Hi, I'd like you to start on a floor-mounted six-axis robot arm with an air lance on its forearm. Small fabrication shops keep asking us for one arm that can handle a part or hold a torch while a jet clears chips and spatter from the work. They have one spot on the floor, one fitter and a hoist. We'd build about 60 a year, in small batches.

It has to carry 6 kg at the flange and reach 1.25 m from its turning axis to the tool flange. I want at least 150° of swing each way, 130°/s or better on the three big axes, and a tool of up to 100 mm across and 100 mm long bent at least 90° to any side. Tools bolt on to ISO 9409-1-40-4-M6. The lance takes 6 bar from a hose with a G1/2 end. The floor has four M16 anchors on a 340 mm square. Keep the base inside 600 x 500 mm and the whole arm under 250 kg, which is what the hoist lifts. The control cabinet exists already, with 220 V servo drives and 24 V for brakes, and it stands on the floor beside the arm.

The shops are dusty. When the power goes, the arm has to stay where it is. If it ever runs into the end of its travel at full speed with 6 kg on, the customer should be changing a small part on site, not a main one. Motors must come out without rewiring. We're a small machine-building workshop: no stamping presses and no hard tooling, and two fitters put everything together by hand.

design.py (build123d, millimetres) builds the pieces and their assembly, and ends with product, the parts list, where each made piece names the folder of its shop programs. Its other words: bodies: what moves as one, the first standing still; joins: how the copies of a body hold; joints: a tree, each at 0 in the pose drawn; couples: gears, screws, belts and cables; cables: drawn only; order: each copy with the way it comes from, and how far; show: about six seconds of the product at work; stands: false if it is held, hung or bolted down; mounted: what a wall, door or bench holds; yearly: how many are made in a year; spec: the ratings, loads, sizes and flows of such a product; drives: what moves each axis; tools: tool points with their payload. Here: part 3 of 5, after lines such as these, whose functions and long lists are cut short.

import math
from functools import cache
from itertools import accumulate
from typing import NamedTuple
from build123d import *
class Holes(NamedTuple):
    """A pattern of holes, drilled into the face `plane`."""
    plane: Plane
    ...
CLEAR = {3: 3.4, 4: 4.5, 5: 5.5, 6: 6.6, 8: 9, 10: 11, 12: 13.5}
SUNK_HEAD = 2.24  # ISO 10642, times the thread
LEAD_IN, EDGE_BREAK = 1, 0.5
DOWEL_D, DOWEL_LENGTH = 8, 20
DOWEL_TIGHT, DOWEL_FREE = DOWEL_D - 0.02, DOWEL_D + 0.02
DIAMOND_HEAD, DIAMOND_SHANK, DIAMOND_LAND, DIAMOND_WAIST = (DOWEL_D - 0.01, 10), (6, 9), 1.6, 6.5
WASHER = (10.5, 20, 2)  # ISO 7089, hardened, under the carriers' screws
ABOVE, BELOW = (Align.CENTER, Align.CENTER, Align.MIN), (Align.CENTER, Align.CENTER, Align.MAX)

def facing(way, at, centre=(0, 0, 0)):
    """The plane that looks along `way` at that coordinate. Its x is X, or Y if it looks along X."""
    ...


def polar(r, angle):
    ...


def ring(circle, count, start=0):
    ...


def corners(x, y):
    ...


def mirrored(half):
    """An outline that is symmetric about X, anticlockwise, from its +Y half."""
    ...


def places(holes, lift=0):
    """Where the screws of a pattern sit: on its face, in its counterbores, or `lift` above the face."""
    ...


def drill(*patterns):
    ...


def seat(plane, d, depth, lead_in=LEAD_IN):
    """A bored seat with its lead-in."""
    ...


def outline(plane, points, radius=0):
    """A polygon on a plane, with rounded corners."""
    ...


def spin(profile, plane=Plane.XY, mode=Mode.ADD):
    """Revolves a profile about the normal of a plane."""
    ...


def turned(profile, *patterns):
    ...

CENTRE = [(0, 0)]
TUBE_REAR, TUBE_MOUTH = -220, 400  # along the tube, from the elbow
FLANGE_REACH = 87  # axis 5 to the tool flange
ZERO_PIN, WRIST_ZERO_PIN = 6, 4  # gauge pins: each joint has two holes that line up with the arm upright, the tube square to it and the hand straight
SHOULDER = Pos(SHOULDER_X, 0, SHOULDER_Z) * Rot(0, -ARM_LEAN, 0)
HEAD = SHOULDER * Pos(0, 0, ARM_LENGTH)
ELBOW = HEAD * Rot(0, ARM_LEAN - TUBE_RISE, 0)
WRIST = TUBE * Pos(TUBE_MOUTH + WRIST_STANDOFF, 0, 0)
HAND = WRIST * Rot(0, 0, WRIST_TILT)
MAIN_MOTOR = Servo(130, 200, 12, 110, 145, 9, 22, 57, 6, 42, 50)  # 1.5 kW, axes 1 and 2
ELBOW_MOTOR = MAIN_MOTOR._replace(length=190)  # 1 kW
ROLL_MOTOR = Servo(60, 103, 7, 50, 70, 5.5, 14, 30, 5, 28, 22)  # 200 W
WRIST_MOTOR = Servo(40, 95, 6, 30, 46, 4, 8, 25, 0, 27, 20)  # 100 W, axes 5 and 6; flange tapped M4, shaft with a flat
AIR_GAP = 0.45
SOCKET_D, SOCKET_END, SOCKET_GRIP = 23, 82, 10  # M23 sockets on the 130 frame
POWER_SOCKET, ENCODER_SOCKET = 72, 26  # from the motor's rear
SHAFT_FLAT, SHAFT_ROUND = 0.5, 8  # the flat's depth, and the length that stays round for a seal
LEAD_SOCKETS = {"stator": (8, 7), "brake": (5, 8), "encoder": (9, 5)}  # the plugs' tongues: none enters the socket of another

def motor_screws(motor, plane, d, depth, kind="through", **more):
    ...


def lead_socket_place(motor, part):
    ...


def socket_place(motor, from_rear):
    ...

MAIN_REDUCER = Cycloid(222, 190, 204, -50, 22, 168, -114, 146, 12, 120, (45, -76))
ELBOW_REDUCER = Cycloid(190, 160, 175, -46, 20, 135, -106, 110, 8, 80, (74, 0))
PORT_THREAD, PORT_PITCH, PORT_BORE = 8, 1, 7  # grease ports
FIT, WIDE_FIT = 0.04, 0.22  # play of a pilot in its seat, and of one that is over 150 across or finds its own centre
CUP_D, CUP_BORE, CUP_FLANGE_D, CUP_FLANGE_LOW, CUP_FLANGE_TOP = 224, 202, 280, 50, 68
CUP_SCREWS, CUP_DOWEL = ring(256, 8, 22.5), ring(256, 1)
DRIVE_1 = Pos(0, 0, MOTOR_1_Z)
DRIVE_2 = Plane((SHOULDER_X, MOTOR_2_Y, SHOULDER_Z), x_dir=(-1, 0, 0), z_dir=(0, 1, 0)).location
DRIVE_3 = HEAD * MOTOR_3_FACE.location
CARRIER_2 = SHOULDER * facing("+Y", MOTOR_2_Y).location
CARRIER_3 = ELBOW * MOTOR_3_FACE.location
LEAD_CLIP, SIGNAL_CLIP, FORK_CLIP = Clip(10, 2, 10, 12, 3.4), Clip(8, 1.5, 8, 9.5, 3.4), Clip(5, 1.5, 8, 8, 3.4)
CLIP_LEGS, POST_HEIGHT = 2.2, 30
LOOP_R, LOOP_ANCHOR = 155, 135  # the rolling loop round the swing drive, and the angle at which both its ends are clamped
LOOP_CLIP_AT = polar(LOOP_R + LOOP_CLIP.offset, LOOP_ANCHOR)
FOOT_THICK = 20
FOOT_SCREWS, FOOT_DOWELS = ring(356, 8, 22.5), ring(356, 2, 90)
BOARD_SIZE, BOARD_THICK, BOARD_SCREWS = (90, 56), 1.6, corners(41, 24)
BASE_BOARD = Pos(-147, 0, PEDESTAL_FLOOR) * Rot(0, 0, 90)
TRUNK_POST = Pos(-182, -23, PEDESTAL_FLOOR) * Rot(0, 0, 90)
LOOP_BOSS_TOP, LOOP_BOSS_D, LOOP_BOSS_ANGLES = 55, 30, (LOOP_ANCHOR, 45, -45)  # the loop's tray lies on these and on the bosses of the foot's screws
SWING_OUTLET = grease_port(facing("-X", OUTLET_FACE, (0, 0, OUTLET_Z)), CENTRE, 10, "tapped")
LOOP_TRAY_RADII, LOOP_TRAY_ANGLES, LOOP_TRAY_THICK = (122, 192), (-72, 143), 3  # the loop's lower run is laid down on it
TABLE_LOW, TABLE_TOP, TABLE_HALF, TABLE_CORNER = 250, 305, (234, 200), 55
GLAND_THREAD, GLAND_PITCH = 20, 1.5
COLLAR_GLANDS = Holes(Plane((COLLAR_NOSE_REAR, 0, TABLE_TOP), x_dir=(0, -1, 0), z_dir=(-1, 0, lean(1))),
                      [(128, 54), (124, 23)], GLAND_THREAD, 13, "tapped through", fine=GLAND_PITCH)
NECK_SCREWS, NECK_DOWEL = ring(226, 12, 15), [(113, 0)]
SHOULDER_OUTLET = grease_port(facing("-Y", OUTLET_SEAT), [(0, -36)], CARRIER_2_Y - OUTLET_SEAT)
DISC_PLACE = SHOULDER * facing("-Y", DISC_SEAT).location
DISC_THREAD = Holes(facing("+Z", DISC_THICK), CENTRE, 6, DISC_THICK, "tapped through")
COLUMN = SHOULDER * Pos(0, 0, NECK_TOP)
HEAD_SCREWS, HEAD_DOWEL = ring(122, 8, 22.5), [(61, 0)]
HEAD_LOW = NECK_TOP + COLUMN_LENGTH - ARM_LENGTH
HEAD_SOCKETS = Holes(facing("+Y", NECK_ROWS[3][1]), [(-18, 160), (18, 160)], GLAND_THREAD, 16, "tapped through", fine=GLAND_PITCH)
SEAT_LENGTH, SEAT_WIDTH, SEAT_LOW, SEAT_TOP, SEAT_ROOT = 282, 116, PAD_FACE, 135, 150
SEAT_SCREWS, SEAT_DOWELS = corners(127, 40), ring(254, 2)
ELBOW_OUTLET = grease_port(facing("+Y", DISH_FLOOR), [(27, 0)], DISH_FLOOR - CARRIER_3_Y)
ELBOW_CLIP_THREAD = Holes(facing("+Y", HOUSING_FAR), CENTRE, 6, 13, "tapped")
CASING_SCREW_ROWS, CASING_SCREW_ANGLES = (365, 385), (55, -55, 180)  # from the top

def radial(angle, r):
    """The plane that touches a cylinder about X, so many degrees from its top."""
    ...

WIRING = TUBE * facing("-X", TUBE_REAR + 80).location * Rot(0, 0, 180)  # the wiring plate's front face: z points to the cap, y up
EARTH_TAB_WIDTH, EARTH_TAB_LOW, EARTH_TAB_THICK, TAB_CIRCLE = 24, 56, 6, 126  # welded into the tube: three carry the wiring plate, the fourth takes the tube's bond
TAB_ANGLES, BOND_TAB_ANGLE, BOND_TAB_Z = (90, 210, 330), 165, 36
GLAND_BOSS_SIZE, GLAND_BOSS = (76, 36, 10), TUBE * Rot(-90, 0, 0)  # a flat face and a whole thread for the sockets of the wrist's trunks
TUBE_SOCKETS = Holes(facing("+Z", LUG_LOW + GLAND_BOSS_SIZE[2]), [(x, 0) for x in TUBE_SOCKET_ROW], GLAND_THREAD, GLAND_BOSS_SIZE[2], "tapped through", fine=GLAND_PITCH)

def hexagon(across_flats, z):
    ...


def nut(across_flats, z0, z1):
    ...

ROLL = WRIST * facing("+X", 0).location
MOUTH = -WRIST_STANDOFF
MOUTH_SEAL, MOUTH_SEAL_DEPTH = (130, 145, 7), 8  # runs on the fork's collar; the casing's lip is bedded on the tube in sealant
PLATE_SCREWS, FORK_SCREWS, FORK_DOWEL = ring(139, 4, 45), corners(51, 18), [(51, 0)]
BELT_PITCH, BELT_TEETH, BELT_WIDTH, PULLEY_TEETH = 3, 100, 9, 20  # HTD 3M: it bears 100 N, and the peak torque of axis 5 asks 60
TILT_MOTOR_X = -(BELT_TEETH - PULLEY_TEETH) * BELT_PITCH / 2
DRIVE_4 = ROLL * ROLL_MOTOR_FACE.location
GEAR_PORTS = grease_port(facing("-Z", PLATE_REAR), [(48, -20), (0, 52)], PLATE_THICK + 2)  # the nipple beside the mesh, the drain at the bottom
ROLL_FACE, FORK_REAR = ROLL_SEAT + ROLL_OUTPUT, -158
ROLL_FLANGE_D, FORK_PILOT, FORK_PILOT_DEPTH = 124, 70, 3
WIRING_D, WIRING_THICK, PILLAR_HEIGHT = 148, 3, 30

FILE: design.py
WIRING_BOARD = Pos(0, 24, WIRING_THICK) * Rot(0, 0, 180)
WIRING_GROMMETS, WIRING_GROMMET_HOLE = [(-32, -20), (32, -20)], 22  # for the wrist's nine leads, whose plugs pass the hole, and for the signal trunk
PANEL_SOCKETS, PANEL_THREAD, PANEL_PITCH = [(28, -46), (0, -50), (-28, -46)], 16, 1.5  # power, brake and earth of motors 4, 5 and 6
WIRING_HOLES = Holes(facing("+Z", WIRING_THICK), [polar(TAB_CIRCLE / 2, angle) for angle in TAB_ANGLES], CLEAR[4], WIRING_THICK)
WIRING_BOND = facing("-Z", 0, (-36, 22, 0)).location * Rot(0, 0, 60)
# The clips on these pillars hold the wrist's leads, the power trunk and the signal trunk, each just short of its contacts
WIRING_PILLARS = [Pos(0, -20 - LEAD_CLIP.offset, WIRING_THICK) * Rot(0, 0, -90), *[facing("-Z", 0, (x, y, 0)).location for x, y in ((LEAD_CLIP.offset, -10), (32 + SIGNAL_CLIP.offset, 14))]]
WIRING_THREADS = [Holes(facing("+Z", WIRING_THICK), [(place.position.X, place.position.Y) for place in group], d, WIRING_THICK, "tapped through")
                  for d, group in ((3, [*[WIRING_BOARD * Pos(x, y) for x, y in BOARD_SCREWS], *WIRING_PILLARS]), (4, [WIRING_BOND]))]


def wiring_plate_blank():
    with BuildSketch() as blank:
        Circle(WIRING_D / 2)
        with Locations(Rot(0, 0, BOND_TAB_ANGLE) * Pos(EARTH_TAB_LOW - 3, 0)):  # it passes the tab of the tube's bond
            RectangleRounded(WIRING_D / 2, EARTH_TAB_WIDTH + 4, 4, align=(Align.MIN, Align.CENTER), mode=Mode.SUBTRACT)
        fillet(blank.vertices().filter_by(lambda corner: math.hypot(corner.X, corner.Y) > WIRING_D / 2 - 1 and corner.X < 0), 2)
        for points, d in ((WIRING_HOLES.points, WIRING_HOLES.d), (WIRING_GROMMETS, WIRING_GROMMET_HOLE), (PANEL_SOCKETS, PANEL_THREAD + 0.5)):
            with Locations(*points):
                Circle(d / 2, mode=Mode.SUBTRACT)
    return blank.sketch


def make_wiring_plate():
    with BuildPart() as plate:
        extrude(wiring_plate_blank(), amount=WIRING_THICK)
        drill(*WIRING_THREADS)
    return plate.part


PANEL_STUD, PANEL_SOCKET_END, PANEL_HEXAGON, PANEL_NUT = 10, 12, 19, 3  # M12 sockets, with their lock nuts
M12_D, M12_GRIP, M12_BODY, M12_LENGTH = 12, 8, 15, 34


def make_panel_socket():
    with BuildPart() as socket_body:
        spin([(0, -PANEL_STUD), (PANEL_THREAD / 2, -PANEL_STUD, 0.5), (PANEL_THREAD / 2, 0), (M12_BODY / 2, 0), (M12_BODY / 2, PANEL_SOCKET_END, 0.5), (0, PANEL_SOCKET_END)])
        nut(PANEL_HEXAGON, 0, PANEL_NUT)
        seat(facing("+Z", PANEL_SOCKET_END), M12_D, M12_GRIP + 1, 0)
    return socket_body.part


def make_panel_nut():
    with BuildPart() as lock_nut:
        nut(PANEL_HEXAGON, 0, PANEL_NUT)
        Cylinder(PANEL_THREAD / 2, PANEL_NUT, align=ABOVE, mode=Mode.SUBTRACT)
    return lock_nut.part


def make_wrist_plug():
    """z = 0 is the socket's end."""
    return turned([(0, -M12_GRIP), (M12_D / 2, -M12_GRIP, 0.5), (M12_D / 2, 0), (M12_BODY / 2, 0, 0.5), (M12_BODY / 2, M12_LENGTH - 8), (5, M12_LENGTH), (0, M12_LENGTH)])


BOARD_HOLES = Holes(facing("+Z", BOARD_THICK), BOARD_SCREWS, 3.2, BOARD_THICK)
BOARD_LIFT, BOARD_CORNER = 8, 2
TRUNK_SOCKET, ENCODER_SOCKETS = (-24, -19), [(x, 19) for x in (-22, 0, 22)]
CELL_PLUS = (40, -3)
CELL_PEGS = Holes(facing("+Z", BOARD_THICK, (*CELL_PLUS, 0)), [(-2.75, -6), (-49.23, 6)], 2.64, BOARD_THICK)  # Keystone 2460 holder for one AA cell


def make_encoder_board():
    with BuildPart() as board:
        with BuildSketch():
            RectangleRounded(*BOARD_SIZE, BOARD_CORNER)
        extrude(amount=BOARD_THICK)
        drill(BOARD_HOLES, CELL_PEGS)
    return board.part


# ---------------------------------------------------------------- wrist, axis 5: z is its axis

FORK_D, FORK_FLAT, FORK_BAR, FORK_BOSS, FORK_FILLET = 133, 59, 26, 45, 9.5
FORK_ROOT_D, FORK_SHOULDER, FORK_ROOT_END = ROLL_FLANGE_D, MOUTH + 0.5, MOUTH + FORK_FILLET
DRIVE_CHEEK, IDLE_CHEEK, CHEEK_WEB = 27.5, -34, 8  # inner faces
TILT_SEAT, TRUNNION_SEAT = DRIVE_CHEEK + CHEEK_WEB, IDLE_CHEEK - CHEEK_WEB
MOTOR_WALL, TENSION_TRAVEL, CHANNEL, COIL_ROOM, COIL_BLEND = 4, 4, 26, 76, 20
MOTOR_POCKET, MOTOR_POCKET_X, PULLEY_POCKET = (70, 80), -115, (52, 46)
PLUG_GAP, PLUG_GAP_X, PLUG_GAP_TOP = 34, -117, 2  # in the root's flank, over the plugs of motor 5
TILT_UNIT_D, TILT_UNIT_NOSE, TILT_UNIT_FLANGE, TILT_UNIT_SCREWS = 74, 58, 6, ring(66, 8, 22.5)  # flat strain wave unit, size 17, with a bare wave generator
TILT_UNIT_LENGTH, TILT_UNIT_BACK_D = 18.5, 56
TILT_OUTPUT_D, TILT_OUTPUT, TILT_OUTPUT_SCREWS, TILT_INPUT_END = 44, DRIVE_CHEEK - 2, ring(26, 8, 22.5), 67.5


class Bearing(NamedTuple):
    bore: float
    d: float
    width: float
    inner: float  # across the inner ring


TILT_BEARING, SHAFT_BEARING, PULLEY_BEARING = Bearing(50, 65, 7, 54.5), Bearing(8, 16, 5, 10.6), Bearing(8, 19, 6, 11.5)  # 6810, 688 and 698, all sealed
BEARING_SEAT, BEARING_SHOULDER = TILT_BEARING.d + 0.03, TILT_BEARING.d - 4  # G7: the thin ring is bonded in with retaining compound, as a press fit would let go when the fork is warm
COVER_SCREWS = [*ring(83, 4)[:2], ring(83, 4)[3], (-62, 19.5), (-62, -19.5)]
TILT_MOTOR_FACE = facing("-Z", TILT_SEAT, (TILT_MOTOR_X, 0, 0))
DRIVE_5 = WRIST * TILT_MOTOR_FACE.location
TILT_MOTOR_SLOTS = motor_screws(WRIST_MOTOR, facing("+Z", TILT_SEAT + MOTOR_WALL, (TILT_MOTOR_X, 0, 0)), CLEAR[4], MOTOR_WALL)
FORK_PILLAR = Plane((-58, -4, TRUNNION_SEAT), x_dir=(0, -1, 0), z_dir=(0, 0, -1)).location
FORK_CLIP_PLACE = FORK_PILLAR * Pos(0, 0, BOARD_LIFT)

ROLL_ZERO = Holes(radial(CASING_SCREW_ANGLES[0], FORK_ROOT_D / 2), [(CASING_SCREW_ROWS[0] - TUBE_MOUTH + MOUTH, 0)], WRIST_ZERO_PIN, 8, "reamed")  # under a casing screw's hole
TILT_ZERO = [(-52, 19.5)]  # under the idle cheek's cover
FORK_HOLES = [ROLL_ZERO, Holes(facing("-Z", -FORK_FLAT), TILT_ZERO, WRIST_ZERO_PIN, FORK_FLAT + IDLE_CHEEK, "reamed"), Holes(Plane(FORK_PILLAR), CENTRE, 3, CHEEK_WEB, "tapped through"),
              Holes(facing("-X", FORK_REAR), FORK_SCREWS, 6, 18, "tapped"), Holes(facing("-X", FORK_REAR), FORK_DOWEL, DOWEL_FREE, 12, "reamed"),
              Holes(facing("+Z", TILT_SEAT), TILT_UNIT_SCREWS, 3, CHEEK_WEB, "tapped through"),
              Holes(facing("+Z", FORK_FLAT), COVER_SCREWS, 3, 7, "tapped"), Holes(facing("-Z", -FORK_FLAT), COVER_SCREWS, 3, 7, "tapped")]
FORK_ROOT = [(FORK_ROOT_D / 2, FORK_REAR, LEAD_IN), (FORK_ROOT_D / 2, FORK_SHOULDER), (FORK_D / 2, FORK_SHOULDER)]
FORK_REAR_BORE = [(FORK_PILOT / 2, FORK_REAR, 0.5), (FORK_PILOT / 2, FORK_REAR + FORK_PILOT_DEPTH + 0.5), (20, FORK_REAR + FORK_PILOT_DEPTH + 0.5), (20, FORK_REAR + 10)]


def cheek_outline(rear):
    """A bar that ends in the round boss about axis 5."""
    with BuildSketch() as cheek:
        Circle(FORK_BOSS)
        Rectangle(-rear, 2 * FORK_BAR, align=(Align.MAX, Align.CENTER))
        fillet(cheek.vertices().filter_by_position(Axis.X, -FORK_BOSS, -1), FORK_FILLET)
    return cheek.sketch


def fork_plan():
    """The fork seen along axis 5."""
    with BuildSketch() as plan:
        add(cheek_outline(FORK_REAR))
        with Locations((MOUTH, 0)):
            Rectangle(MOUTH - FORK_REAR, FORK_D + 2, align=(Align.MAX, Align.CENTER))
        fillet(plan.vertices().filter_by_position(Axis.X, MOUTH, MOUTH).filter_by_position(Axis.Y, -FORK_BAR, FORK_BAR), FORK_FILLET)
    return plan.sketch


def fork_gap():
    """The room between the cheeks, as x and z."""
    with BuildSketch() as gap:
        with Locations((0, (DRIVE_CHEEK + IDLE_CHEEK) / 2)):
            RectangleRounded(-2 * MOUTH, DRIVE_CHEEK - IDLE_CHEEK, FORK_FILLET)
    return gap.sketch


def belt_room():
    with BuildSketch() as room:
        with Locations((TILT_MOTOR_X, 0)):
            RectangleRounded(*PULLEY_POCKET, 6.5)
        Rectangle(-TILT_MOTOR_X, CHANNEL, align=(Align.MAX, Align.CENTER))
    return room.sketch


def cable_room():
    with BuildSketch() as room:
        Circle(COIL_ROOM / 2)
        Rectangle(-MOTOR_POCKET_X, CHANNEL, align=(Align.MAX, Align.CENTER))
        fillet(room.vertices().filter_by_position(Axis.X, -COIL_ROOM / 2, -1), COIL_BLEND)
    return room.sketch


def plug_gap():
    """The way to the plugs of motor 5, as x and z."""
    with BuildSketch() as gap:
        with Locations((PLUG_GAP_X, PLUG_GAP_TOP)):
            RectangleRounded(PLUG_GAP, FORK_D / 2 + FORK_FILLET, FORK_FILLET, align=(Align.CENTER, Align.MAX))
    return gap.sketch


def motor_pocket():
    with BuildSketch() as room:
        with Locations((MOTOR_POCKET_X, 0)):
            RectangleRounded(*MOTOR_POCKET, FORK_FILLET)
    return room.sketch


def tension_slots():
    with BuildSketch() as slots:
        with Locations((TILT_MOTOR_X, 0)):
            SlotCenterToCenter(TENSION_TRAVEL, WRIST_MOTOR.spigot + 0.1)
            with Locations(*TILT_MOTOR_SLOTS.points):
                SlotCenterToCenter(TENSION_TRAVEL, TILT_MOTOR_SLOTS.d)
    return slots.sketch


def pocket(sketch, z0, z1):
    extrude(Plane.XY.offset(z0) * sketch, amount=z1 - z0, dir=(0, 0, 1), mode=Mode.SUBTRACT)


def make_wrist_fork():
    with BuildPart() as fork:
        extrude(fork_plan(), amount=FORK_FLAT, both=True)
        spin([(0, FORK_REAR), *FORK_ROOT, (FORK_D / 2, FORK_ROOT_END), (FORK_D, FORK_ROOT_END), (FORK_D, FORK_BOSS), (0, FORK_BOSS)], facing("+X", 0), Mode.INTERSECT)
        spin([(0, FORK_REAR - 1), (FORK_PILOT, FORK_REAR - 1), (FORK_PILOT, FORK_REAR), *FORK_REAR_BORE, (0, FORK_REAR + 10)], facing("+X", 0), Mode.SUBTRACT)
        extrude(Plane.XZ * fork_gap(), amount=FORK_D / 2, both=True, mode=Mode.SUBTRACT)
        pocket(motor_pocket(), -FORK_D / 2, TILT_SEAT)
        extrude(Plane.XZ * plug_gap(), amount=-FORK_D / 2, mode=Mode.SUBTRACT)
        pocket(belt_room(), TILT_SEAT + MOTOR_WALL, FORK_FLAT)
        pocket(tension_slots(), TILT_SEAT, TILT_SEAT + MOTOR_WALL)
        pocket(cable_room(), -FORK_FLAT, TRUNNION_SEAT)
        seat(facing("+Z", FORK_FLAT), TILT_UNIT_D + 2, FORK_FLAT - TILT_SEAT, 0)
        seat(facing("+Z", TILT_SEAT), TILT_UNIT_NOSE + FIT / 2, CHEEK_WEB, 0.4)
        seat(facing("-Z", TRUNNION_SEAT), BEARING_SHOULDER, CHEEK_WEB, 0)
        seat(facing("-Z", TRUNNION_SEAT), BEARING_SEAT, TILT_BEARING.width, 0.4)
        drill(*FORK_HOLES)
    return fork.part


SEAL_COLLAR_BORE, SEAL_COLLAR_WIDTH = FORK_ROOT_D + 0.1, 10  # bonded on the fork's root: it bridges the flats and channels, and gives the mouth's seal a round face
SEAL_COLLAR_REAR = FORK_SHOULDER - SEAL_COLLAR_WIDTH
SEAL_COLLAR_PROFILE = [(SEAL_COLLAR_BORE / 2, FORK_SHOULDER, 0.5), (MOUTH_SEAL[0] / 2, FORK_SHOULDER), (MOUTH_SEAL[0] / 2, SEAL_COLLAR_REAR, LEAD_IN), (SEAL_COLLAR_BORE / 2, SEAL_COLLAR_REAR)]


def make_seal_collar():
    return turned(SEAL_COLLAR_PROFILE)


COVER_HEIGHT, COVER_WALL, COVER_REAR, COVER_ROOM = 11, 2, FORK_SHOULDER, 70
COVER_HOLES = Holes(facing("+Z", COVER_HEIGHT), COVER_SCREWS, CLEAR[3], COVER_HEIGHT, recess=(6.5, COVER_HEIGHT - COVER_WALL))


def make_wrist_cover():
    """z = 0 lies on the cheek; its tail slopes down to the seal's collar. It is bedded on both in sealant, and lifts off with the wrist in place."""
    with BuildPart() as cover:
        extrude(cheek_outline(COVER_REAR), amount=COVER_HEIGHT)
        fillet(cover.edges().group_by(Axis.Z)[-1].filter_by_position(Axis.X, COVER_REAR + 1, FORK_BOSS), 5)
        spin([(FORK_D / 2, FORK_REAR), (FORK_D / 2, MOUTH + 4), (FORK_D / 2 + 8, MOUTH + 30), (FORK_D, MOUTH + 30), (FORK_D, FORK_REAR)], facing("+X", 0, (0, 0, -FORK_FLAT)), Mode.SUBTRACT)
        seat(facing("-Z", 0), COVER_ROOM, COVER_HEIGHT - COVER_WALL, 0)
        Box(-COVER_REAR, CHANNEL, COVER_WALL, align=(Align.MAX, Align.CENTER, Align.MIN), mode=Mode.SUBTRACT)
        drill(COVER_HOLES)
        with BuildSketch(Plane.XY.offset(COVER_WALL)):  # the three counterbores at the rim are open to it
            with PolarLocations(COVER_SCREWS[0][0], 3, -90, 270):
                Rectangle(COVER_HOLES.recess[0], COVER_HOLES.recess[0], align=(Align.MIN, Align.CENTER))
        extrude(amount=COVER_HEIGHT, mode=Mode.SUBTRACT)
    return cover.part


TILT_UNIT_HOLES = Holes(facing("+Z", TILT_SEAT + TILT_UNIT_FLANGE), TILT_UNIT_SCREWS, CLEAR[3], TILT_UNIT_FLANGE)
TILT_OUTPUT_THREADS = Holes(facing("-Z", TILT_OUTPUT), TILT_OUTPUT_SCREWS, 4, 8)
WAVE_CAM = 30  # the wave generators of axes 5 and 6
TILT_UNIT_TOP, TILT_UNIT_BACK = TILT_SEAT + TILT_UNIT_FLANGE, TILT_OUTPUT + TILT_UNIT_LENGTH
# The pulley's shaft runs in two ball bearings, one in the unit's output and one in a cap on its back, so that the wave generator takes none of the belt's pull.
TILT_SHAFT_D, TILT_WAVE_LOW, TILT_COLLAR_D, TILT_COLLAR_LOW, TILT_COLLAR_TOP = WRIST_MOTOR.shaft, TILT_OUTPUT + SHAFT_BEARING.width, 11, 40.5, 42
TILT_KEY, TILT_KEY_SUNK, TILT_FLAT_LENGTH = (6, 2), 1.2, 10  # DIN 6885: length, width
TILT_KEY_PLACE = facing("+X", TILT_SHAFT_D / 2 - TILT_KEY_SUNK, (0, 0, TILT_COLLAR_LOW - 1.5 - TILT_KEY[0] / 2)).location
TILT_JOURNAL, TILT_PULLEY_SEAT, TILT_JOURNAL_END = TILT_SHAFT_D + 0.005, TILT_SHAFT_D - FIT / 2, TILT_COLLAR_TOP + PULLEY_BEARING.width + 1  # k5 and f7
TILT_SHAFT_PROFILE = [(0, TILT_OUTPUT), (TILT_JOURNAL / 2, TILT_OUTPUT, 0.5), (TILT_JOURNAL / 2, TILT_COLLAR_LOW), (TILT_COLLAR_D / 2, TILT_COLLAR_LOW), (TILT_COLLAR_D / 2, TILT_COLLAR_TOP),
                      (TILT_JOURNAL / 2, TILT_COLLAR_TOP), (TILT_JOURNAL / 2, TILT_JOURNAL_END), (TILT_PULLEY_SEAT / 2, TILT_JOURNAL_END), (TILT_PULLEY_SEAT / 2, TILT_INPUT_END, 0.5), (0, TILT_INPUT_END)]
TILT_CAP_FLANGE, TILT_CAP_D, TILT_CAP_BOSS, TILT_CAP_LIP = TILT_UNIT_TOP + 4, 59, 26, 16
TILT_CAP_FLOOR = TILT_COLLAR_TOP + PULLEY_BEARING.width + 0.1
TILT_CAP_TOP = TILT_CAP_FLOOR + 1
TILT_CAP_PROFILE = [(PULLEY_BEARING.d / 2, TILT_COLLAR_TOP, 0.3), (TILT_CAP_BOSS / 2, TILT_COLLAR_TOP), (TILT_CAP_BOSS / 2, TILT_UNIT_BACK + 0.2), ((TILT_UNIT_BACK_D + FIT / 2) / 2, TILT_UNIT_BACK + 0.2),
                    ((TILT_UNIT_BACK_D + FIT / 2) / 2, TILT_UNIT_TOP, 0.3), (TILT_UNIT_D / 2, TILT_UNIT_TOP), (TILT_UNIT_D / 2, TILT_CAP_FLANGE, 0.3), (TILT_CAP_D / 2, TILT_CAP_FLANGE),
                    (TILT_CAP_D / 2, TILT_CAP_TOP, 0.5), (TILT_CAP_LIP / 2, TILT_CAP_TOP), (TILT_CAP_LIP / 2, TILT_CAP_FLOOR), (PULLEY_BEARING.d / 2, TILT_CAP_FLOOR)]  # it is bedded in liquid gasket
TILT_CAP_HOLES = Holes(facing("+Z", TILT_CAP_FLANGE), TILT_UNIT_SCREWS, CLEAR[3], TILT_CAP_FLANGE - TILT_UNIT_TOP)


def make_tilt_reducer_housing():
    nose, back, ring_seat, cam = TILT_UNIT_NOSE / 2, TILT_UNIT_BACK_D / 2, TILT_OUTPUT_D / 2 + AIR_GAP, WAVE_CAM / 2 + AIR_GAP
    return turned([(ring_seat, DRIVE_CHEEK), (nose, DRIVE_CHEEK, 0.5), (nose, TILT_SEAT), (TILT_UNIT_D / 2, TILT_SEAT), (TILT_UNIT_D / 2, TILT_UNIT_TOP), (back, TILT_UNIT_TOP),
                   (back, TILT_UNIT_BACK, 0.5), (cam, TILT_UNIT_BACK), (cam, TILT_SEAT), (ring_seat, TILT_SEAT)], TILT_UNIT_HOLES)


def make_tilt_reducer_output():
    bore, top = SHAFT_BEARING.d / 2, TILT_SEAT - 0.5
    return turned([(bore, TILT_OUTPUT, 0.3), (TILT_OUTPUT_D / 2, TILT_OUTPUT, 0.3), (TILT_OUTPUT_D / 2, top), (bore, top)], TILT_OUTPUT_THREADS)


def make_tilt_reducer_input():
    shaft, hub = TILT_SHAFT_D / 2, SHAFT_BEARING.inner / 2
    with BuildPart() as wave:
        spin([(shaft, TILT_WAVE_LOW), (hub, TILT_WAVE_LOW), (hub, TILT_WAVE_LOW + 0.5), (hub + 2, TILT_WAVE_LOW + 0.5), (hub + 2, TILT_SEAT), (WAVE_CAM / 2, TILT_SEAT),
              (WAVE_CAM / 2, TILT_COLLAR_LOW), (shaft, TILT_COLLAR_LOW)])
        with Locations((0, 0, TILT_WAVE_LOW)):
            Box(shaft + 1, TILT_KEY[1], TILT_COLLAR_LOW - TILT_WAVE_LOW, align=(Align.MIN, Align.CENTER, Align.MIN), mode=Mode.SUBTRACT)
    return wave.part


def tilt_key_outline():
    with BuildSketch() as plan:
        SlotOverall(*TILT_KEY, rotation=90)
    return plan.sketch


def make_tilt_key():
    with BuildPart() as key:
        extrude(tilt_key_outline(), amount=TILT_KEY[1])
    return key.part


def make_tilt_shaft():
    with BuildPart() as shaft:
        spin(TILT_SHAFT_PROFILE)
        extrude(Plane(TILT_KEY_PLACE) * tilt_key_outline(), amount=TILT_KEY[1], mode=Mode.SUBTRACT)
        with Locations((TILT_SHAFT_D - SHAFT_FLAT, 0, TILT_INPUT_END)):
            Box(TILT_SHAFT_D, TILT_SHAFT_D, TILT_FLAT_LENGTH, align=BELOW, mode=Mode.SUBTRACT)
    return shaft.part


def make_tilt_cap():
    return turned(TILT_CAP_PROFILE, TILT_CAP_HOLES)


PULLEY_R = PULLEY_TEETH * BELT_PITCH / (2 * math.pi)  # on the belt's cords
BELT_BACK, BELT_LAND, BELT_TOOTH = 0.8, 0.38, [(0.35, 1.15), (0.65, 0.94), (0.88, 0.55), (1.1, 0)]  # half a tooth: along the belt, below its land
PULLEY_HUB, PULLEY_HUB_LENGTH, PULLEY_RIM, PULLEY_FACE, PULLEY_LENGTH = 16, 6, 23, 10, 18
PULLEY_THREAD = Holes(facing("+X", PULLEY_HUB / 2), [(0, PULLEY_HUB_LENGTH / 2)], 4, PULLEY_HUB / 2 - 3)
BELT_Z = TILT_INPUT_END - PULLEY_HUB_LENGTH - 1 - PULLEY_FACE / 2
PULLEY_PLACES = [WRIST * Pos(TILT_MOTOR_X, 0, 2 * BELT_Z - TILT_INPUT_END), WRIST * facing("-Z", TILT_INPUT_END).location]


def make_pulley():
    land = PULLEY_R - BELT_LAND
    with BuildPart() as pulley:
        spin([(WRIST_MOTOR.shaft / 2, 0), (PULLEY_HUB / 2, 0), (PULLEY_HUB / 2, PULLEY_HUB_LENGTH), (PULLEY_RIM / 2, PULLEY_HUB_LENGTH), (PULLEY_RIM / 2, PULLEY_HUB_LENGTH + 1),
              (land, PULLEY_HUB_LENGTH + 1), (land, PULLEY_LENGTH - 1), (PULLEY_RIM / 2, PULLEY_LENGTH - 1), (PULLEY_RIM / 2, PULLEY_LENGTH), (WRIST_MOTOR.shaft / 2, PULLEY_LENGTH)])
        with BuildSketch(Plane.XY.offset(PULLEY_HUB_LENGTH + 1)):
            with PolarLocations(land, PULLEY_TEETH):
                RectangleRounded(2.56, 2, 0.88)
        extrude(amount=PULLEY_FACE, mode=Mode.SUBTRACT)
        drill(PULLEY_THREAD)
    return pulley.part


def on_belt(s, h):
    """The point that lies s along the belt, clockwise from the top of the motor's pulley, and h outside its cords."""
    run, r = -TILT_MOTOR_X, PULLEY_R + h
    half, s = divmod(s, BELT_TEETH * BELT_PITCH / 2)
    x, y = (s - run / 2, r) if s < run else (run / 2 + r * math.sin((s - run) / PULLEY_R), r * math.cos((s - run) / PULLEY_R))
    return (-x, -y) if half else (x, y)


def make_belt():
    tooth = [*[(-u, depth) for u, depth in BELT_TOOTH[::-1]], *BELT_TOOTH]
    with BuildPart() as belt:
        with BuildSketch():
            SlotCenterToCenter(-TILT_MOTOR_X, 2 * (PULLEY_R + BELT_BACK))
            Polygon(*[on_belt((k + 0.5) * BELT_PITCH + u, -BELT_LAND - depth) for k in range(BELT_TEETH) for u, depth in tooth][::-1], align=None, mode=Mode.SUBTRACT)
        extrude(amount=BELT_WIDTH / 2, both=True)
    return belt.part


# The trunnion turns with the hand. It centres itself in its bearing before it is screwed tight, and the inner ring slides on it: the reducer's bearing alone locates the hand.
HAND_LOW, HAND_WELL = IDLE_CHEEK + 2, 35.5
TRUNNION_D, TRUNNION_BORE, TRUNNION_TIP, TRUNNION_BACK, JOURNAL, JOURNAL_END = 54, 22, HAND_LOW + 3, TRUNNION_SEAT - 3, TILT_BEARING.bore - 0.02, TRUNNION_SEAT - 0.3  # g6
TRUNNION_PROFILE = [(TRUNNION_BORE / 2, TRUNNION_BACK, 0.5), (TRUNNION_D / 2, TRUNNION_BACK, 0.5), (TRUNNION_D / 2, JOURNAL_END), (JOURNAL / 2, JOURNAL_END), (JOURNAL / 2, HAND_LOW, 0.5),
                    ((HAND_WELL - WIDE_FIT) / 2, HAND_LOW), ((HAND_WELL - WIDE_FIT) / 2, TRUNNION_TIP, 0.5), (TRUNNION_BORE / 2, TRUNNION_TIP, 0.5)]
TRUNNION_SCREWS, SPOOL_SCREWS = ring(43, 4, 45), ring(28, 2, 90)
TRUNNION_HOLES = Holes(facing("-Z", TRUNNION_BACK), TRUNNION_SCREWS, CLEAR[3], HAND_LOW - TRUNNION_BACK)
SPOOL_THREADS = Holes(facing("-Z", TRUNNION_BACK), SPOOL_SCREWS, 3, 7, "tapped")


def make_trunnion():
    return turned(TRUNNION_PROFILE, TRUNNION_HOLES, SPOOL_THREADS)


# The leads of motor 6 wind on a spool that turns with the hand, and bend nowhere else: its lid clamps them in a curved gate, and its stem lines the trunnion. z = 0 lies on the trunnion's back.
SPOOL = HAND * facing("-Z", TRUNNION_BACK).location
FINE_D, CORE_D = 2.5, 2  # the flexing leads: power and encoder, and brake
SPOOL_D, SPOOL_FLANGE, SPOOL_DRUM, SPOOL_TOP, SPOOL_BORE, SPOOL_STEM = 74, 4.5, 38, 11, 19, TRUNNION_BACK - TRUNNION_TIP - 1
GATE_R, GATE_ANGLE, GATE_WIDTH = (SPOOL_DRUM + FINE_D) / 4, 165, FINE_D + 0.3  # half a circle from the drum's face to the axis
GATE_NOSE = 0.8  # the radius in which the gate's outer wall ends
SPOOL_LID_D, SPOOL_LID_HUB, SPOOL_LID_THICK = COVER_ROOM - 2, 2, 2
SPOOL_LID = SPOOL * Pos(0, 0, SPOOL_TOP)
SPOOL_LID_HOLES = Holes(facing("+Z", SPOOL_LID_HUB + SPOOL_LID_THICK), SPOOL_SCREWS, CLEAR[3], SPOOL_LID_HUB + SPOOL_LID_THICK)


def make_lead_spool():
    bore, stem = SPOOL_BORE / 2, TRUNNION_BORE / 2 - 0.15
    with BuildPart() as spool:
        spin([(bore, SPOOL_STEM, 0.5), (stem, SPOOL_STEM), (stem, 0), (SPOOL_D / 2, 0), (SPOOL_D / 2, SPOOL_FLANGE, 1), (SPOOL_DRUM / 2, SPOOL_FLANGE), (SPOOL_DRUM / 2, SPOOL_TOP), (bore, SPOOL_TOP)])
        with BuildSketch(Plane.XY.offset(SPOOL_FLANGE)):
            with BuildLine(mode=Mode.PRIVATE) as gate:
                CenterArc(polar(GATE_R, GATE_ANGLE), GATE_R, GATE_ANGLE, 170)
            SlotArc(gate.edge(), GATE_WIDTH)
        extrude(amount=SPOOL_TOP, mode=Mode.SUBTRACT)
        fillet(spool.edges().filter_by(Axis.Z).sort_by_distance((*polar(SPOOL_DRUM / 2, GATE_ANGLE + 30), SPOOL_TOP))[0], GATE_NOSE)
        drill(Holes(facing("-Z", 0), TRUNNION_SCREWS, 6.2, 3.2), Holes(facing("+Z", SPOOL_TOP), SPOOL_SCREWS, CLEAR[3], SPOOL_TOP))  # the first take the heads of the trunnion's screws
    return spool.part


def make_spool_lid():
    top = SPOOL_LID_HUB + SPOOL_LID_THICK
    return turned([(0, 0), (SPOOL_DRUM / 2, 0), (SPOOL_DRUM / 2, SPOOL_LID_HUB), (SPOOL_LID_D / 2, SPOOL_LID_HUB, 0.8), (SPOOL_LID_D / 2, top), (0, top)], SPOOL_LID_HOLES)


def make_bearing_rings(bearing):
    return [turned([(bore / 2, 0), (outside / 2, 0), (outside / 2, bearing.width), (bore / 2, bearing.width)]) for bore, outside in ((bearing.bore, bearing.inner), (bearing.inner + 0.2, bearing.d))]


# ---------------------------------------------------------------- wrist, axis 6: the tilt housing has x along it, the round pieces z

SPINDLE = HAND * facing("+X", 0).location
HAND_TAIL, HAND_HALF, HAND_TOP, HAND_NECK, HAND_FRONT, HAND_D = -62, 27, DRIVE_CHEEK - 1, 46, 52, 72
HAND_POCKET, HAND_POCKET_END, HAND_RELIEF = (46, 43), -59, 13  # the last clears the inner ring of the tilt shaft's bearing
HAND_WELL_END = HAND_POCKET[1] / 2
HAND_WINDOW, HAND_WINDOW_AT, HAND_WINDOW_CORNER, HAND_WINDOW_FLOOR = (55, 34), (-23.5, -4), 6.5, -14  # over the plugs of motor 6, as x and z
HAND_COVER_SIZE, HAND_COVER_SCREWS = (63, 54, 2), corners(26, 23)
HAND_COVER = facing("-Y", -HAND_HALF, (HAND_WINDOW_AT[0], 0, (HAND_LOW + HAND_TOP) / 2))
FLANGE_MOTOR_X, HAND_PILOT, HAND_PILOT_DEPTH, FLANGE_SEAT = 37, 58, 2, 55
FLANGE_UNIT_PILOT, FLANGE_UNIT_FLANGE, FLANGE_UNIT_LENGTH, FLANGE_UNIT_SCREWS = 36, 7, 32, ring(65, 8, 22.5)  # strain wave unit, size 14, full length, with its hub
FLANGE_OUTPUT_D, FLANGE_OUTPUT, FLANGE_OUTPUT_SCREWS, TOOL_PILOT = 45, FLANGE_REACH - 10, ring(34, 8, 22.5), 20
WAVE_HUB, WAVE_HUB_END = 14, FLANGE_OUTPUT - FLANGE_UNIT_LENGTH
WAVE_SCREW_Z = WAVE_HUB_END + 2.5
DRIVE_6 = HAND * facing("-X", FLANGE_MOTOR_X).location * Rot(0, 0, -90)
HAND_OUTPUT_HOLES = Holes(facing("-Z", HAND_WELL_END), TILT_OUTPUT_SCREWS, CLEAR[4], TILT_OUTPUT - HAND_WELL_END, sink=9)
HAND_THREADS = [Holes(facing("+X", HAND_FRONT), FLANGE_UNIT_SCREWS, 3, 7, "tapped"), Holes(facing("-Z", HAND_LOW), TRUNNION_SCREWS, 3, 8, "tapped"), Holes(HAND_COVER, HAND_COVER_SCREWS, 3, 5, "tapped")]
HAND_ZERO = Holes(facing("-Z", HAND_LOW), TILT_ZERO, WRIST_ZERO_PIN, 5, "reamed")
FLANGE_ZERO_PIN = 3  # a two-pronged gauge enters the tool flange's rim and the tilt housing's
RIM_ZERO = Holes(facing("-Y", -HAND_D / 2, (HAND_NECK + 3, 0, 0)), CENTRE, FLANGE_ZERO_PIN, 5, "reamed")
FLANGE_DOWEL, FLANGE_DOWEL_AT = (3, 8), ring(34, 1, -90)


def hand_plan():
    """The tilt housing seen along axis 5, up to its round front."""
    with BuildSketch() as plan:
        Polygon(*mirrored([(HAND_FRONT, HAND_D), (HAND_NECK, HAND_D), (HAND_NECK, HAND_HALF), (HAND_TAIL, HAND_HALF)]), align=None)
        fillet(plan.vertices().filter_by_position(Axis.Y, -HAND_HALF, HAND_HALF).group_by(Axis.X)[-1], FORK_FILLET)
        fillet(plan.vertices().group_by(Axis.X)[0], 7)
    return plan.sketch


def hand_pocket():
    """The motor's pocket, as y and z."""
    return outline(Plane.XY, corners(HAND_POCKET[0] / 2, HAND_POCKET[1] / 2), FORK_FILLET)


def hand_window():
    with BuildSketch(facing("-Y", HAND_WINDOW_FLOOR)) as window:
        with Locations(HAND_WINDOW_AT):
            RectangleRounded(*HAND_WINDOW, HAND_WINDOW_CORNER)
    return window.sketch


def make_tilt_housing():
    neck = HAND_NECK - FORK_FILLET
    with BuildPart() as housing:
        extrude(Plane.XY.offset(HAND_LOW) * hand_plan(), amount=HAND_TOP - HAND_LOW)
        spin([(0, HAND_NECK), (HAND_D / 2, HAND_NECK), (HAND_D / 2, HAND_FRONT), (0, HAND_FRONT)], facing("+X", 0))
        spin([(HAND_D / 2, neck), (2 * HAND_D, neck), (2 * HAND_D, HAND_FRONT), (HAND_D / 2, HAND_FRONT)], facing("+X", 0), Mode.SUBTRACT)
        extrude(facing("+X", HAND_POCKET_END) * hand_pocket(), amount=HAND_FRONT - HAND_POCKET_END, mode=Mode.SUBTRACT)
        extrude(hand_window(), amount=HAND_HALF, mode=Mode.SUBTRACT)
        seat(facing("+X", HAND_FRONT), HAND_PILOT, HAND_PILOT_DEPTH + 0.5, 0.4)
        seat(facing("+Z", HAND_TOP), TILT_OUTPUT_D + FIT / 2, HAND_TOP - TILT_OUTPUT, 0.3)
        seat(facing("+Z", TILT_OUTPUT), HAND_RELIEF, 1, 0)
        seat(facing("-Z", HAND_LOW), HAND_WELL, HAND_WELL_END - HAND_LOW, 0.4)
        drill(HAND_OUTPUT_HOLES, *HAND_THREADS, HAND_ZERO, RIM_ZERO)
    return housing.part


HAND_COVER_HOLES = Holes(facing("+Z", HAND_COVER_SIZE[2]), HAND_COVER_SCREWS, CLEAR[3], HAND_COVER_SIZE[2])


def make_hand_cover():
    """It is bedded in sealant."""
    with BuildPart() as cover:
        with BuildSketch():
            RectangleRounded(*HAND_COVER_SIZE[:2], 4)
        extrude(amount=HAND_COVER_SIZE[2])
        drill(HAND_COVER_HOLES)
    return cover.part


# The plate shuts the grease room of axis 6: a lip seal runs on the motor's shaft, and a screw plugs the hole for the key of the wave generator's set screw. The unit is bedded on it in liquid gasket.
PLATE_NOSE, PLATE_NOSE_D, PLATE_NOSE_END, WAVE_ROOM = WRIST_MOTOR.frame, 54, HAND_FRONT - HAND_PILOT_DEPTH, WAVE_HUB + 2  # the nose is square, and follows the motor into its pocket
MOTOR_SEAL, MOTOR_SEAL_Z, PLATE_SPIGOT = (8, 18, 5), FLANGE_MOTOR_X + 2.5, HAND_PILOT - 0.1
FLANGE_PLATE_PROFILE = [(WRIST_MOTOR.spigot / 2 + FIT / 4, FLANGE_MOTOR_X, 0.3), (PLATE_NOSE_D / 2, FLANGE_MOTOR_X, 0.3), (PLATE_NOSE_D / 2, PLATE_NOSE_END), (PLATE_SPIGOT / 2, PLATE_NOSE_END, 0.3),
                        (PLATE_SPIGOT / 2, HAND_FRONT), (HAND_D / 2, HAND_FRONT), (HAND_D / 2, FLANGE_SEAT, 0.3), (FLANGE_UNIT_PILOT / 2 + FIT / 4, FLANGE_SEAT, 0.3),
                        (FLANGE_UNIT_PILOT / 2 + FIT / 4, FLANGE_SEAT - 2.5), (WAVE_ROOM / 2, FLANGE_SEAT - 2.5), (WAVE_ROOM / 2, MOTOR_SEAL_Z + MOTOR_SEAL[2]), (MOTOR_SEAL[1] / 2, MOTOR_SEAL_Z + MOTOR_SEAL[2]),
                        (MOTOR_SEAL[1] / 2, MOTOR_SEAL_Z, 0.5), (WRIST_MOTOR.spigot / 2 + FIT / 4, MOTOR_SEAL_Z)]
FLANGE_MOTOR_HOLES = motor_screws(WRIST_MOTOR, facing("+Z", FLANGE_SEAT), CLEAR[4], FLANGE_SEAT - FLANGE_MOTOR_X, recess=(7.5, 4.2))
FLANGE_PLATE_HOLES = Holes(facing("+Z", FLANGE_SEAT), FLANGE_UNIT_SCREWS, CLEAR[3], FLANGE_SEAT - HAND_FRONT)
KEY_HOLE = Holes(facing("+Y", PLATE_NOSE / 2, (0, 0, WAVE_SCREW_Z)), CENTRE, 4, (PLATE_NOSE - WAVE_ROOM) / 2 + 0.5, "tapped through")


def make_flange_motor_plate():
    with BuildPart() as plate:
        spin(FLANGE_PLATE_PROFILE)
        with BuildSketch(Plane.XY.offset(FLANGE_MOTOR_X)):
            Circle(HAND_D / 2)
            Rectangle(PLATE_NOSE, PLATE_NOSE, mode=Mode.SUBTRACT)
        extrude(amount=PLATE_NOSE_END - FLANGE_MOTOR_X, mode=Mode.SUBTRACT)
        drill(FLANGE_MOTOR_HOLES, FLANGE_PLATE_HOLES, KEY_HOLE)
    return plate.part


FLANGE_UNIT_HOLES = Holes(facing("+Z", FLANGE_SEAT + FLANGE_UNIT_FLANGE), FLANGE_UNIT_SCREWS, CLEAR[3], FLANGE_UNIT_FLANGE)
FLANGE_OUTPUT_THREADS = Holes(facing("+Z", FLANGE_OUTPUT), FLANGE_OUTPUT_SCREWS, 3, 6.5)
WAVE_THREAD = Holes(facing("+Y", WAVE_HUB / 2, (0, 0, WAVE_SCREW_Z)), CENTRE, 3, WAVE_HUB / 2 - 3)


def make_flange_reducer_housing():
    flange, ring_seat, cam = FLANGE_SEAT + FLANGE_UNIT_FLANGE, FLANGE_OUTPUT_D / 2 + AIR_GAP, WAVE_CAM / 2 + AIR_GAP
    return turned([(cam, FLANGE_SEAT - 2), (FLANGE_UNIT_PILOT / 2, FLANGE_SEAT - 2, 0.3), (FLANGE_UNIT_PILOT / 2, FLANGE_SEAT), (HAND_D / 2, FLANGE_SEAT), (HAND_D / 2, flange, 0.3), (28, flange),
                   (28, FLANGE_OUTPUT - 1, 1), (ring_seat, FLANGE_OUTPUT - 1), (ring_seat, flange), (cam, flange)], FLANGE_UNIT_HOLES)


def make_flange_reducer_output():
    rear = FLANGE_SEAT + FLANGE_UNIT_FLANGE + 0.5
    return turned([(0, rear), (FLANGE_OUTPUT_D / 2, rear), (FLANGE_OUTPUT_D / 2, FLANGE_OUTPUT, 0.3), (TOOL_PILOT / 2, FLANGE_OUTPUT, 0.3), (TOOL_PILOT / 2, FLANGE_OUTPUT - 3),
                   (0, FLANGE_OUTPUT - 3)], FLANGE_OUTPUT_THREADS, Holes(FLANGE_OUTPUT_THREADS.plane, FLANGE_DOWEL_AT, FLANGE_DOWEL[0] + 0.02, 5))


def make_flange_reducer_input():
    shaft, end = WRIST_MOTOR.shaft / 2, FLANGE_SEAT + FLANGE_UNIT_FLANGE
    return turned([(shaft, WAVE_HUB_END), (WAVE_HUB / 2, WAVE_HUB_END), (WAVE_HUB / 2, FLANGE_SEAT), (WAVE_CAM / 2, FLANGE_SEAT), (WAVE_CAM / 2, end), (shaft, end)], WAVE_THREAD)


TOOL_FLANGE_D, TOOL_CIRCLE, TOOL_RECESS = 50, 40, (25, 6)  # ISO 9409-1-40-4-M6
TOOL_FLANGE_PROFILE = [(0, FLANGE_OUTPUT - 2), ((TOOL_PILOT - FIT) / 2, FLANGE_OUTPUT - 2, 0.3), ((TOOL_PILOT - FIT) / 2, FLANGE_OUTPUT), (TOOL_FLANGE_D / 2, FLANGE_OUTPUT),
                       (TOOL_FLANGE_D / 2, FLANGE_REACH, 0.5), (TOOL_RECESS[0] / 2, FLANGE_REACH, 0.3), (TOOL_RECESS[0] / 2, FLANGE_REACH - TOOL_RECESS[1]), (0, FLANGE_REACH - TOOL_RECESS[1])]
TOOL_FLANGE_HOLES = Holes(facing("+Z", FLANGE_REACH), FLANGE_OUTPUT_SCREWS, CLEAR[3], FLANGE_REACH - FLANGE_OUTPUT, recess=(6, 3.5))
TOOL_FIXINGS = [Holes(facing("+Z", FLANGE_REACH), ring(TOOL_CIRCLE, 4, 45), 6, FLANGE_REACH - FLANGE_OUTPUT, "tapped through"),
                Holes(facing("+Z", FLANGE_REACH), [polar(TOOL_CIRCLE / 2, 90)], 6, FLANGE_REACH - FLANGE_OUTPUT, "reamed"),
                Holes(facing("+Z", FLANGE_REACH), FLANGE_DOWEL_AT, FLANGE_DOWEL[0] - 0.02, FLANGE_REACH - FLANGE_OUTPUT, "reamed")]
TOOL_ZERO = Holes(facing("-X", -TOOL_FLANGE_D / 2), [(0, -(FLANGE_OUTPUT + FLANGE_REACH) / 2)], FLANGE_ZERO_PIN, 5, "reamed")


def make_tool_flange():
    return turned(TOOL_FLANGE_PROFILE, TOOL_FLANGE_HOLES, *TOOL_FIXINGS, TOOL_ZERO)


# ---------------------------------------------------------------- standard parts

CAP_HEAD = {3: (5.5, 2.5), 4: (7, 3), 5: (8.5, 4), 6: (10, 5), 8: (13, 6), 10: (16, 8)}  # diameter, key


def key_socket(across_flats, top, depth):
    extrude(hexagon(across_flats, top - depth), amount=depth, mode=Mode.SUBTRACT)


def shank(d, length):
    return [(0, -length), (d / 2, -length, min(0.12 * d, 0.6))]


@cache
def make_cap_screw(d, length):
    head, key = CAP_HEAD[d]
    with BuildPart() as screw:
        spin([*shank(d, length), (d / 2, 0), (head / 2, 0), (head / 2, d, d / 10), (0, d)])
        key_socket(key, d, 0.55 * d)
    return screw.part


@cache
def make_sunk_screw(d, length):
    head = SUNK_HEAD * d
    with BuildPart() as screw:
        spin([*shank(d, length), (d / 2, (d - head) / 2), (head / 2, 0), (0, 0)])
        key_socket(round(0.65 * d), 0, 0.4 * d)
    return screw.part


@cache
def make_button_screw(d, length):
    head, height = {3: 5.7, 6: 10.5}[d], 0.55 * d
    with BuildPart() as screw:
        spin([*shank(d, length), (d / 2, 0), (head / 2, 0), (head / 2, height), (0, height)])
        fillet(screw.edges().sort_by(Axis.Z)[-1], 0.8 * height)
        key_socket(2 * d / 3, height, 0.35 * d)
    return screw.part


@cache
def make_set_screw(d, length):
    with BuildPart() as screw:
        spin([*shank(d, length), (d / 2, 0), (0, 0)])
        key_socket(d / 2, 0, 0.39 * length)
    return screw.part


def make_dowel(d, length):
    return turned([(0, 0), (d / 2, 0, d / 10), (d / 2, length, d / 10), (0, length)])


def make_diamond_pin():
    """z = 0 is its shoulder; the head bears on two lands, along y."""
    (head, high), (shank, deep) = DIAMOND_HEAD, DIAMOND_SHANK
    land = math.sqrt(head ** 2 - DIAMOND_LAND ** 2) / 2
    relief = [(head, land), (DIAMOND_LAND / 2, land), (DIAMOND_WAIST / 2, 0), (DIAMOND_LAND / 2, -land), (head, -land)]
    with BuildPart() as pin:
        spin([(0, -deep), (shank / 2, -deep, shank / 10), (shank / 2, 0), (head / 2, 0), (head / 2, high, head / 10), (0, high)])
        for turn in (0, 180):
            extrude(outline(Plane.XY.rotated((0, 0, turn)), relief), amount=high, mode=Mode.SUBTRACT)
    return pin.part


def make_washer():
    bore, d, thick = WASHER
    return turned([(bore / 2, 0), (d / 2, 0), (d / 2, thick), (bore / 2, thick)])


class LockWashers(NamedTuple):
    """At an earth screw: a toothed washer (DIN 6798 A) bites into the seat under the lug, and a spring washer (DIN 127 B) lies on the lug. Bore, outside, thickness."""
    toothed: tuple
    spring: tuple


EARTH_WASHERS, BOND_WASHERS = LockWashers((6.4, 11, 0.7), (6.1, 11.8, 1.6)), LockWashers((4.3, 8, 0.5), (4.1, 7.6, 0.9))


def make_lock_washer(bore, d, thick, teeth=0):
    with BuildPart() as washer:
        with BuildSketch():
            Circle(d / 2)
            Circle(bore / 2, mode=Mode.SUBTRACT)
            with PolarLocations(d / 2, teeth or 1):
                Rectangle((d - bore) * (0.4 if teeth else 1.2), 0.4, mode=Mode.SUBTRACT)
        extrude(amount=thick)
    return washer.part


STANDOFFS = {3: (6, 5.5), 6: (8, 10)}  # stud, across flats


def standoff_thread(d, height):
    return Holes(facing("+Z", height), CENTRE, d, 2 * d)


def make_standoff(d, height):
    stud, across_flats = STANDOFFS[d]
    with BuildPart() as standoff:
        nut(across_flats, 0, height)
        Cylinder(d / 2, stud, align=BELOW)
        drill(standoff_thread(d, height))
    return standoff.part


GLAND_STUD, GLAND_HEIGHT, GLAND_BORE = 12, 24, 10.5  # with the long thread, which lines the hole

def make_gland():
    with BuildPart() as gland:
        spin([(0, -GLAND_STUD), (GLAND_THREAD / 2, -GLAND_STUD), (GLAND_THREAD / 2, 9), (11.5, 9), (11.5, GLAND_HEIGHT, 4), (0, GLAND_HEIGHT)])
        nut(24, 0, 6)
        nut(24, 9, 18)
        Cylinder(GLAND_BORE / 2, 2 * GLAND_HEIGHT, mode=Mode.SUBTRACT)
    return gland.part


TRUNK_SOCKET_END = 20


def make_trunk_socket():
    """A bulkhead socket with the thread of a gland; it clamps its cable."""
    with BuildPart() as socket_body:
        spin([(0, -GLAND_STUD), (GLAND_THREAD / 2, -GLAND_STUD, 0.5), (GLAND_THREAD / 2, 0), (SOCKET_D / 2, 0), (SOCKET_D / 2, TRUNK_SOCKET_END, 0.5), (0, TRUNK_SOCKET_END)])
        nut(25, 0, 6)
    return socket_body.part


def make_grease_nipple():
    with BuildPart() as nipple:
        spin([(0, -5.5), (4, -5.5), (4, 3), (2.4, 3), (2.4, 6), (3.25, 7), (3.25, 10.5, 1.2), (0, 10.5)])
        nut(9, 0, 3)
    return nipple.part


DRAIN_LENGTH, DRAIN_GRIP, DRAIN_KEY = 8, 5.5, 4


def make_drain_plug():
    """DIN 906: it seals in its taper thread, and so also in the pedestal's pad, which stays as cast. z = 0 is the port's mouth."""
    top = DRAIN_LENGTH - DRAIN_GRIP
    with BuildPart() as plug:
        spin([*shank(PORT_THREAD, DRAIN_GRIP), (PORT_THREAD / 2, top, EDGE_BREAK), (0, top)])
        key_socket(DRAIN_KEY, top, DRAIN_KEY)
    return plug.part


def make_screw_plug(d):
    """DIN 908."""
    collar, key = {12: (17, 6)}[d]
    with BuildPart() as plug:
        spin([(0, -d), (d / 2, -d), (d / 2, 0), (collar / 2, 0), (collar / 2, 3, 0.5), (0, 3)])
        key_socket(key, 3, key)
    return plug.part


EYE_SHANK = 20.5


def make_eye_bolt():
    with BuildPart() as bolt:
        spin([(0, -EYE_SHANK), (6, -EYE_SHANK, 1), (6, 0), (15, 0), (15, 10, 4), (0, 10)])
        with Locations(facing("+X", 0, (0, 0, 26))):
            Torus(21, 6)
    return bolt.part


class RingLug(NamedTuple):
    stud: float
    thick: float
    barrel: float
    end: float  # of the barrel, from the stud


EARTH_LUG, BOND_LUG = RingLug(6, 1, 6, 20), RingLug(4, 0.8, 3.6, 14)


def make_ring_lug(size):
    with BuildPart() as lug:
        with BuildSketch():
            Circle(0.75 * size.stud + 1)
            Rectangle(size.end, 2 * size.barrel / 3, align=(Align.MIN, Align.CENTER))
            Circle(size.stud / 2 + 0.25, mode=Mode.SUBTRACT)
        extrude(amount=size.thick)
        with Locations(facing("+X", size.end, (0, 0, size.barrel / 2 + 0.1))):
            Cylinder(size.barrel / 2, 0.4 * size.end, align=BELOW)
    return lug.part


HOOD_DEPTH, HOOD_HEIGHT, HOOD_NECK, HOOD_10B, HOOD_16B = 48, 43, 18, 73, 93.5  # hoods that lie on their sides; the cables enter along -x


def make_hooded_plug(length):
    with BuildPart() as plug:
        Box(HOOD_DEPTH, length, HOOD_HEIGHT, align=ABOVE)
        fillet(plug.edges().filter_by(Axis.X), 5)
        with Locations(facing("-X", -HOOD_DEPTH / 2, (0, 0, HOOD_HEIGHT / 2))):
            Box(length - 16, HOOD_HEIGHT - 16, 14, align=ABOVE)
        with Locations(facing("+X", HOOD_DEPTH / 2, (0, 0, HOOD_HEIGHT / 2))):
            Cylinder(17, HOOD_NECK, align=ABOVE)
    return plug.part


# ---------------------------------------------------------------- where the bought parts sit

MAIN_DRIVES, CYCLOID_DRIVES, WRIST_DRIVES = [DRIVE_1, DRIVE_2], [DRIVE_1, DRIVE_2, DRIVE_3], [DRIVE_5, DRIVE_6]
MAIN_CARRIERS, CYCLOIDS = [DRIVE_1, CARRIER_2], [MAIN_REDUCER, MAIN_REDUCER, ELBOW_REDUCER]
BOARD_BASES = [BASE_BOARD, WIRING * WIRING_BOARD]
PLUG_TURNS = (180, -140)  # motor 1's power cable loops forward inside the collar, so that its plug can be pulled; its encoder lead loops up over the collar
TRUNK_SOCKETS = [*[HEAD * place for place in places(HEAD_SOCKETS)], *[GLAND_BOSS * place for place in places(TUBE_SOCKETS)]]
ANGLED_PLUGS = [*[DRIVE_1 * socket_place(MAIN_MOTOR, rear) * Rot(0, 0, turn) for rear, turn in zip((POWER_SOCKET, ENCODER_SOCKET), PLUG_TURNS)],
                *[DRIVE_2 * socket_place(MAIN_MOTOR, rear) * Rot(0, 0, 180) for rear in (POWER_SOCKET, ENCODER_SOCKET)],
                *[place * Pos(0, 0, TRUNK_SOCKET_END) * Rot(0, 0, -90) for place in TRUNK_SOCKETS[2:]]]
STRAIGHT_PLUGS = [*[DRIVE_3 * socket_place(ELBOW_MOTOR, rear) for rear in (POWER_SOCKET, ENCODER_SOCKET)], *[place * Pos(0, 0, TRUNK_SOCKET_END) for place in TRUNK_SOCKETS[:2]]]
LEAD_PLUGS = [drive * lead_socket_place(size, part).location for drive, size in ((DRIVE_4, ROLL_MOTOR), (DRIVE_5, WRIST_MOTOR), (DRIVE_6, WRIST_MOTOR)) for part in LEAD_SOCKETS]
WRIST_SOCKETS = [WIRING * Pos(x, y, WIRING_THICK) for x, y in PANEL_SOCKETS]
GLANDS = places(COLLAR_GLANDS)
POSTS = [DISC_PLACE * places(DISC_THREAD)[0], TRUNK_POST]
ARM_CLIP_PLACE, ELBOW_CLIP_PLACE = POSTS[0] * Pos(0, 0, POST_HEIGHT), ELBOW * places(ELBOW_CLIP_THREAD)[0]
LOOP_CLIPS = [Pos(*LOOP_CLIP_AT, z) * Rot(0, 0, LOOP_ANCHOR) * Rot(turn, 0, 0) for z, turn in ((LOOP_BOSS_TOP + LOOP_TRAY_THICK, 0), (TABLE_LOW, 180))]  # both are shut before the pedestal is set on
TRUNK_CLIP_PLACE, WIRING_CLIP_PLACES = TRUNK_POST * Pos(0, 0, POST_HEIGHT), [WIRING * place * Pos(0, 0, PILLAR_HEIGHT) for place in WIRING_PILLARS]
CABINET_PLUGS = [Pos(-395, 90) * Rot(0, 0, -30), Pos(-395, -85) * Rot(0, 0, 30)]
DOWELS = [*[Pos(x, y, FOOT_THICK - DOWEL_LENGTH / 2) for x, y in FOOT_DOWELS], COLUMN * Pos(*NECK_DOWEL[0], -DOWEL_LENGTH / 2), HEAD * Pos(*HEAD_DOWEL[0], HEAD_LOW - DOWEL_LENGTH / 2),
          *[ELBOW * Pos(x, y, SEAT_TOP - 12) for x, y in SEAT_DOWELS], ROLL * Pos(*FORK_DOWEL[0], FORK_REAR - DOWEL_LENGTH / 2),
          *[frame * Pos(*CUP_DOWEL[0], face - DOWEL_LENGTH / 2) for frame, face in zip(MAIN_DRIVES, (CUP_FLANGE_TOP, CUP_FLANGE_LOW))]]
DIAMOND_PINS = [frame * Pos(size.output_circle / 2, 0, size.output_face) for frame, size in zip([*MAIN_CARRIERS, CARRIER_3], CYCLOIDS)]
NIPPLES = [*[drive * Pos(*size.inlet) for drive, size in zip(CYCLOID_DRIVES, CYCLOIDS)], ROLL * places(GEAR_PORTS)[0]]
DRAINS = [places(SWING_OUTLET)[0], SHOULDER * places(SHOULDER_OUTLET)[0], ELBOW * places(ELBOW_OUTLET)[0], ROLL * places(GEAR_PORTS)[1]]
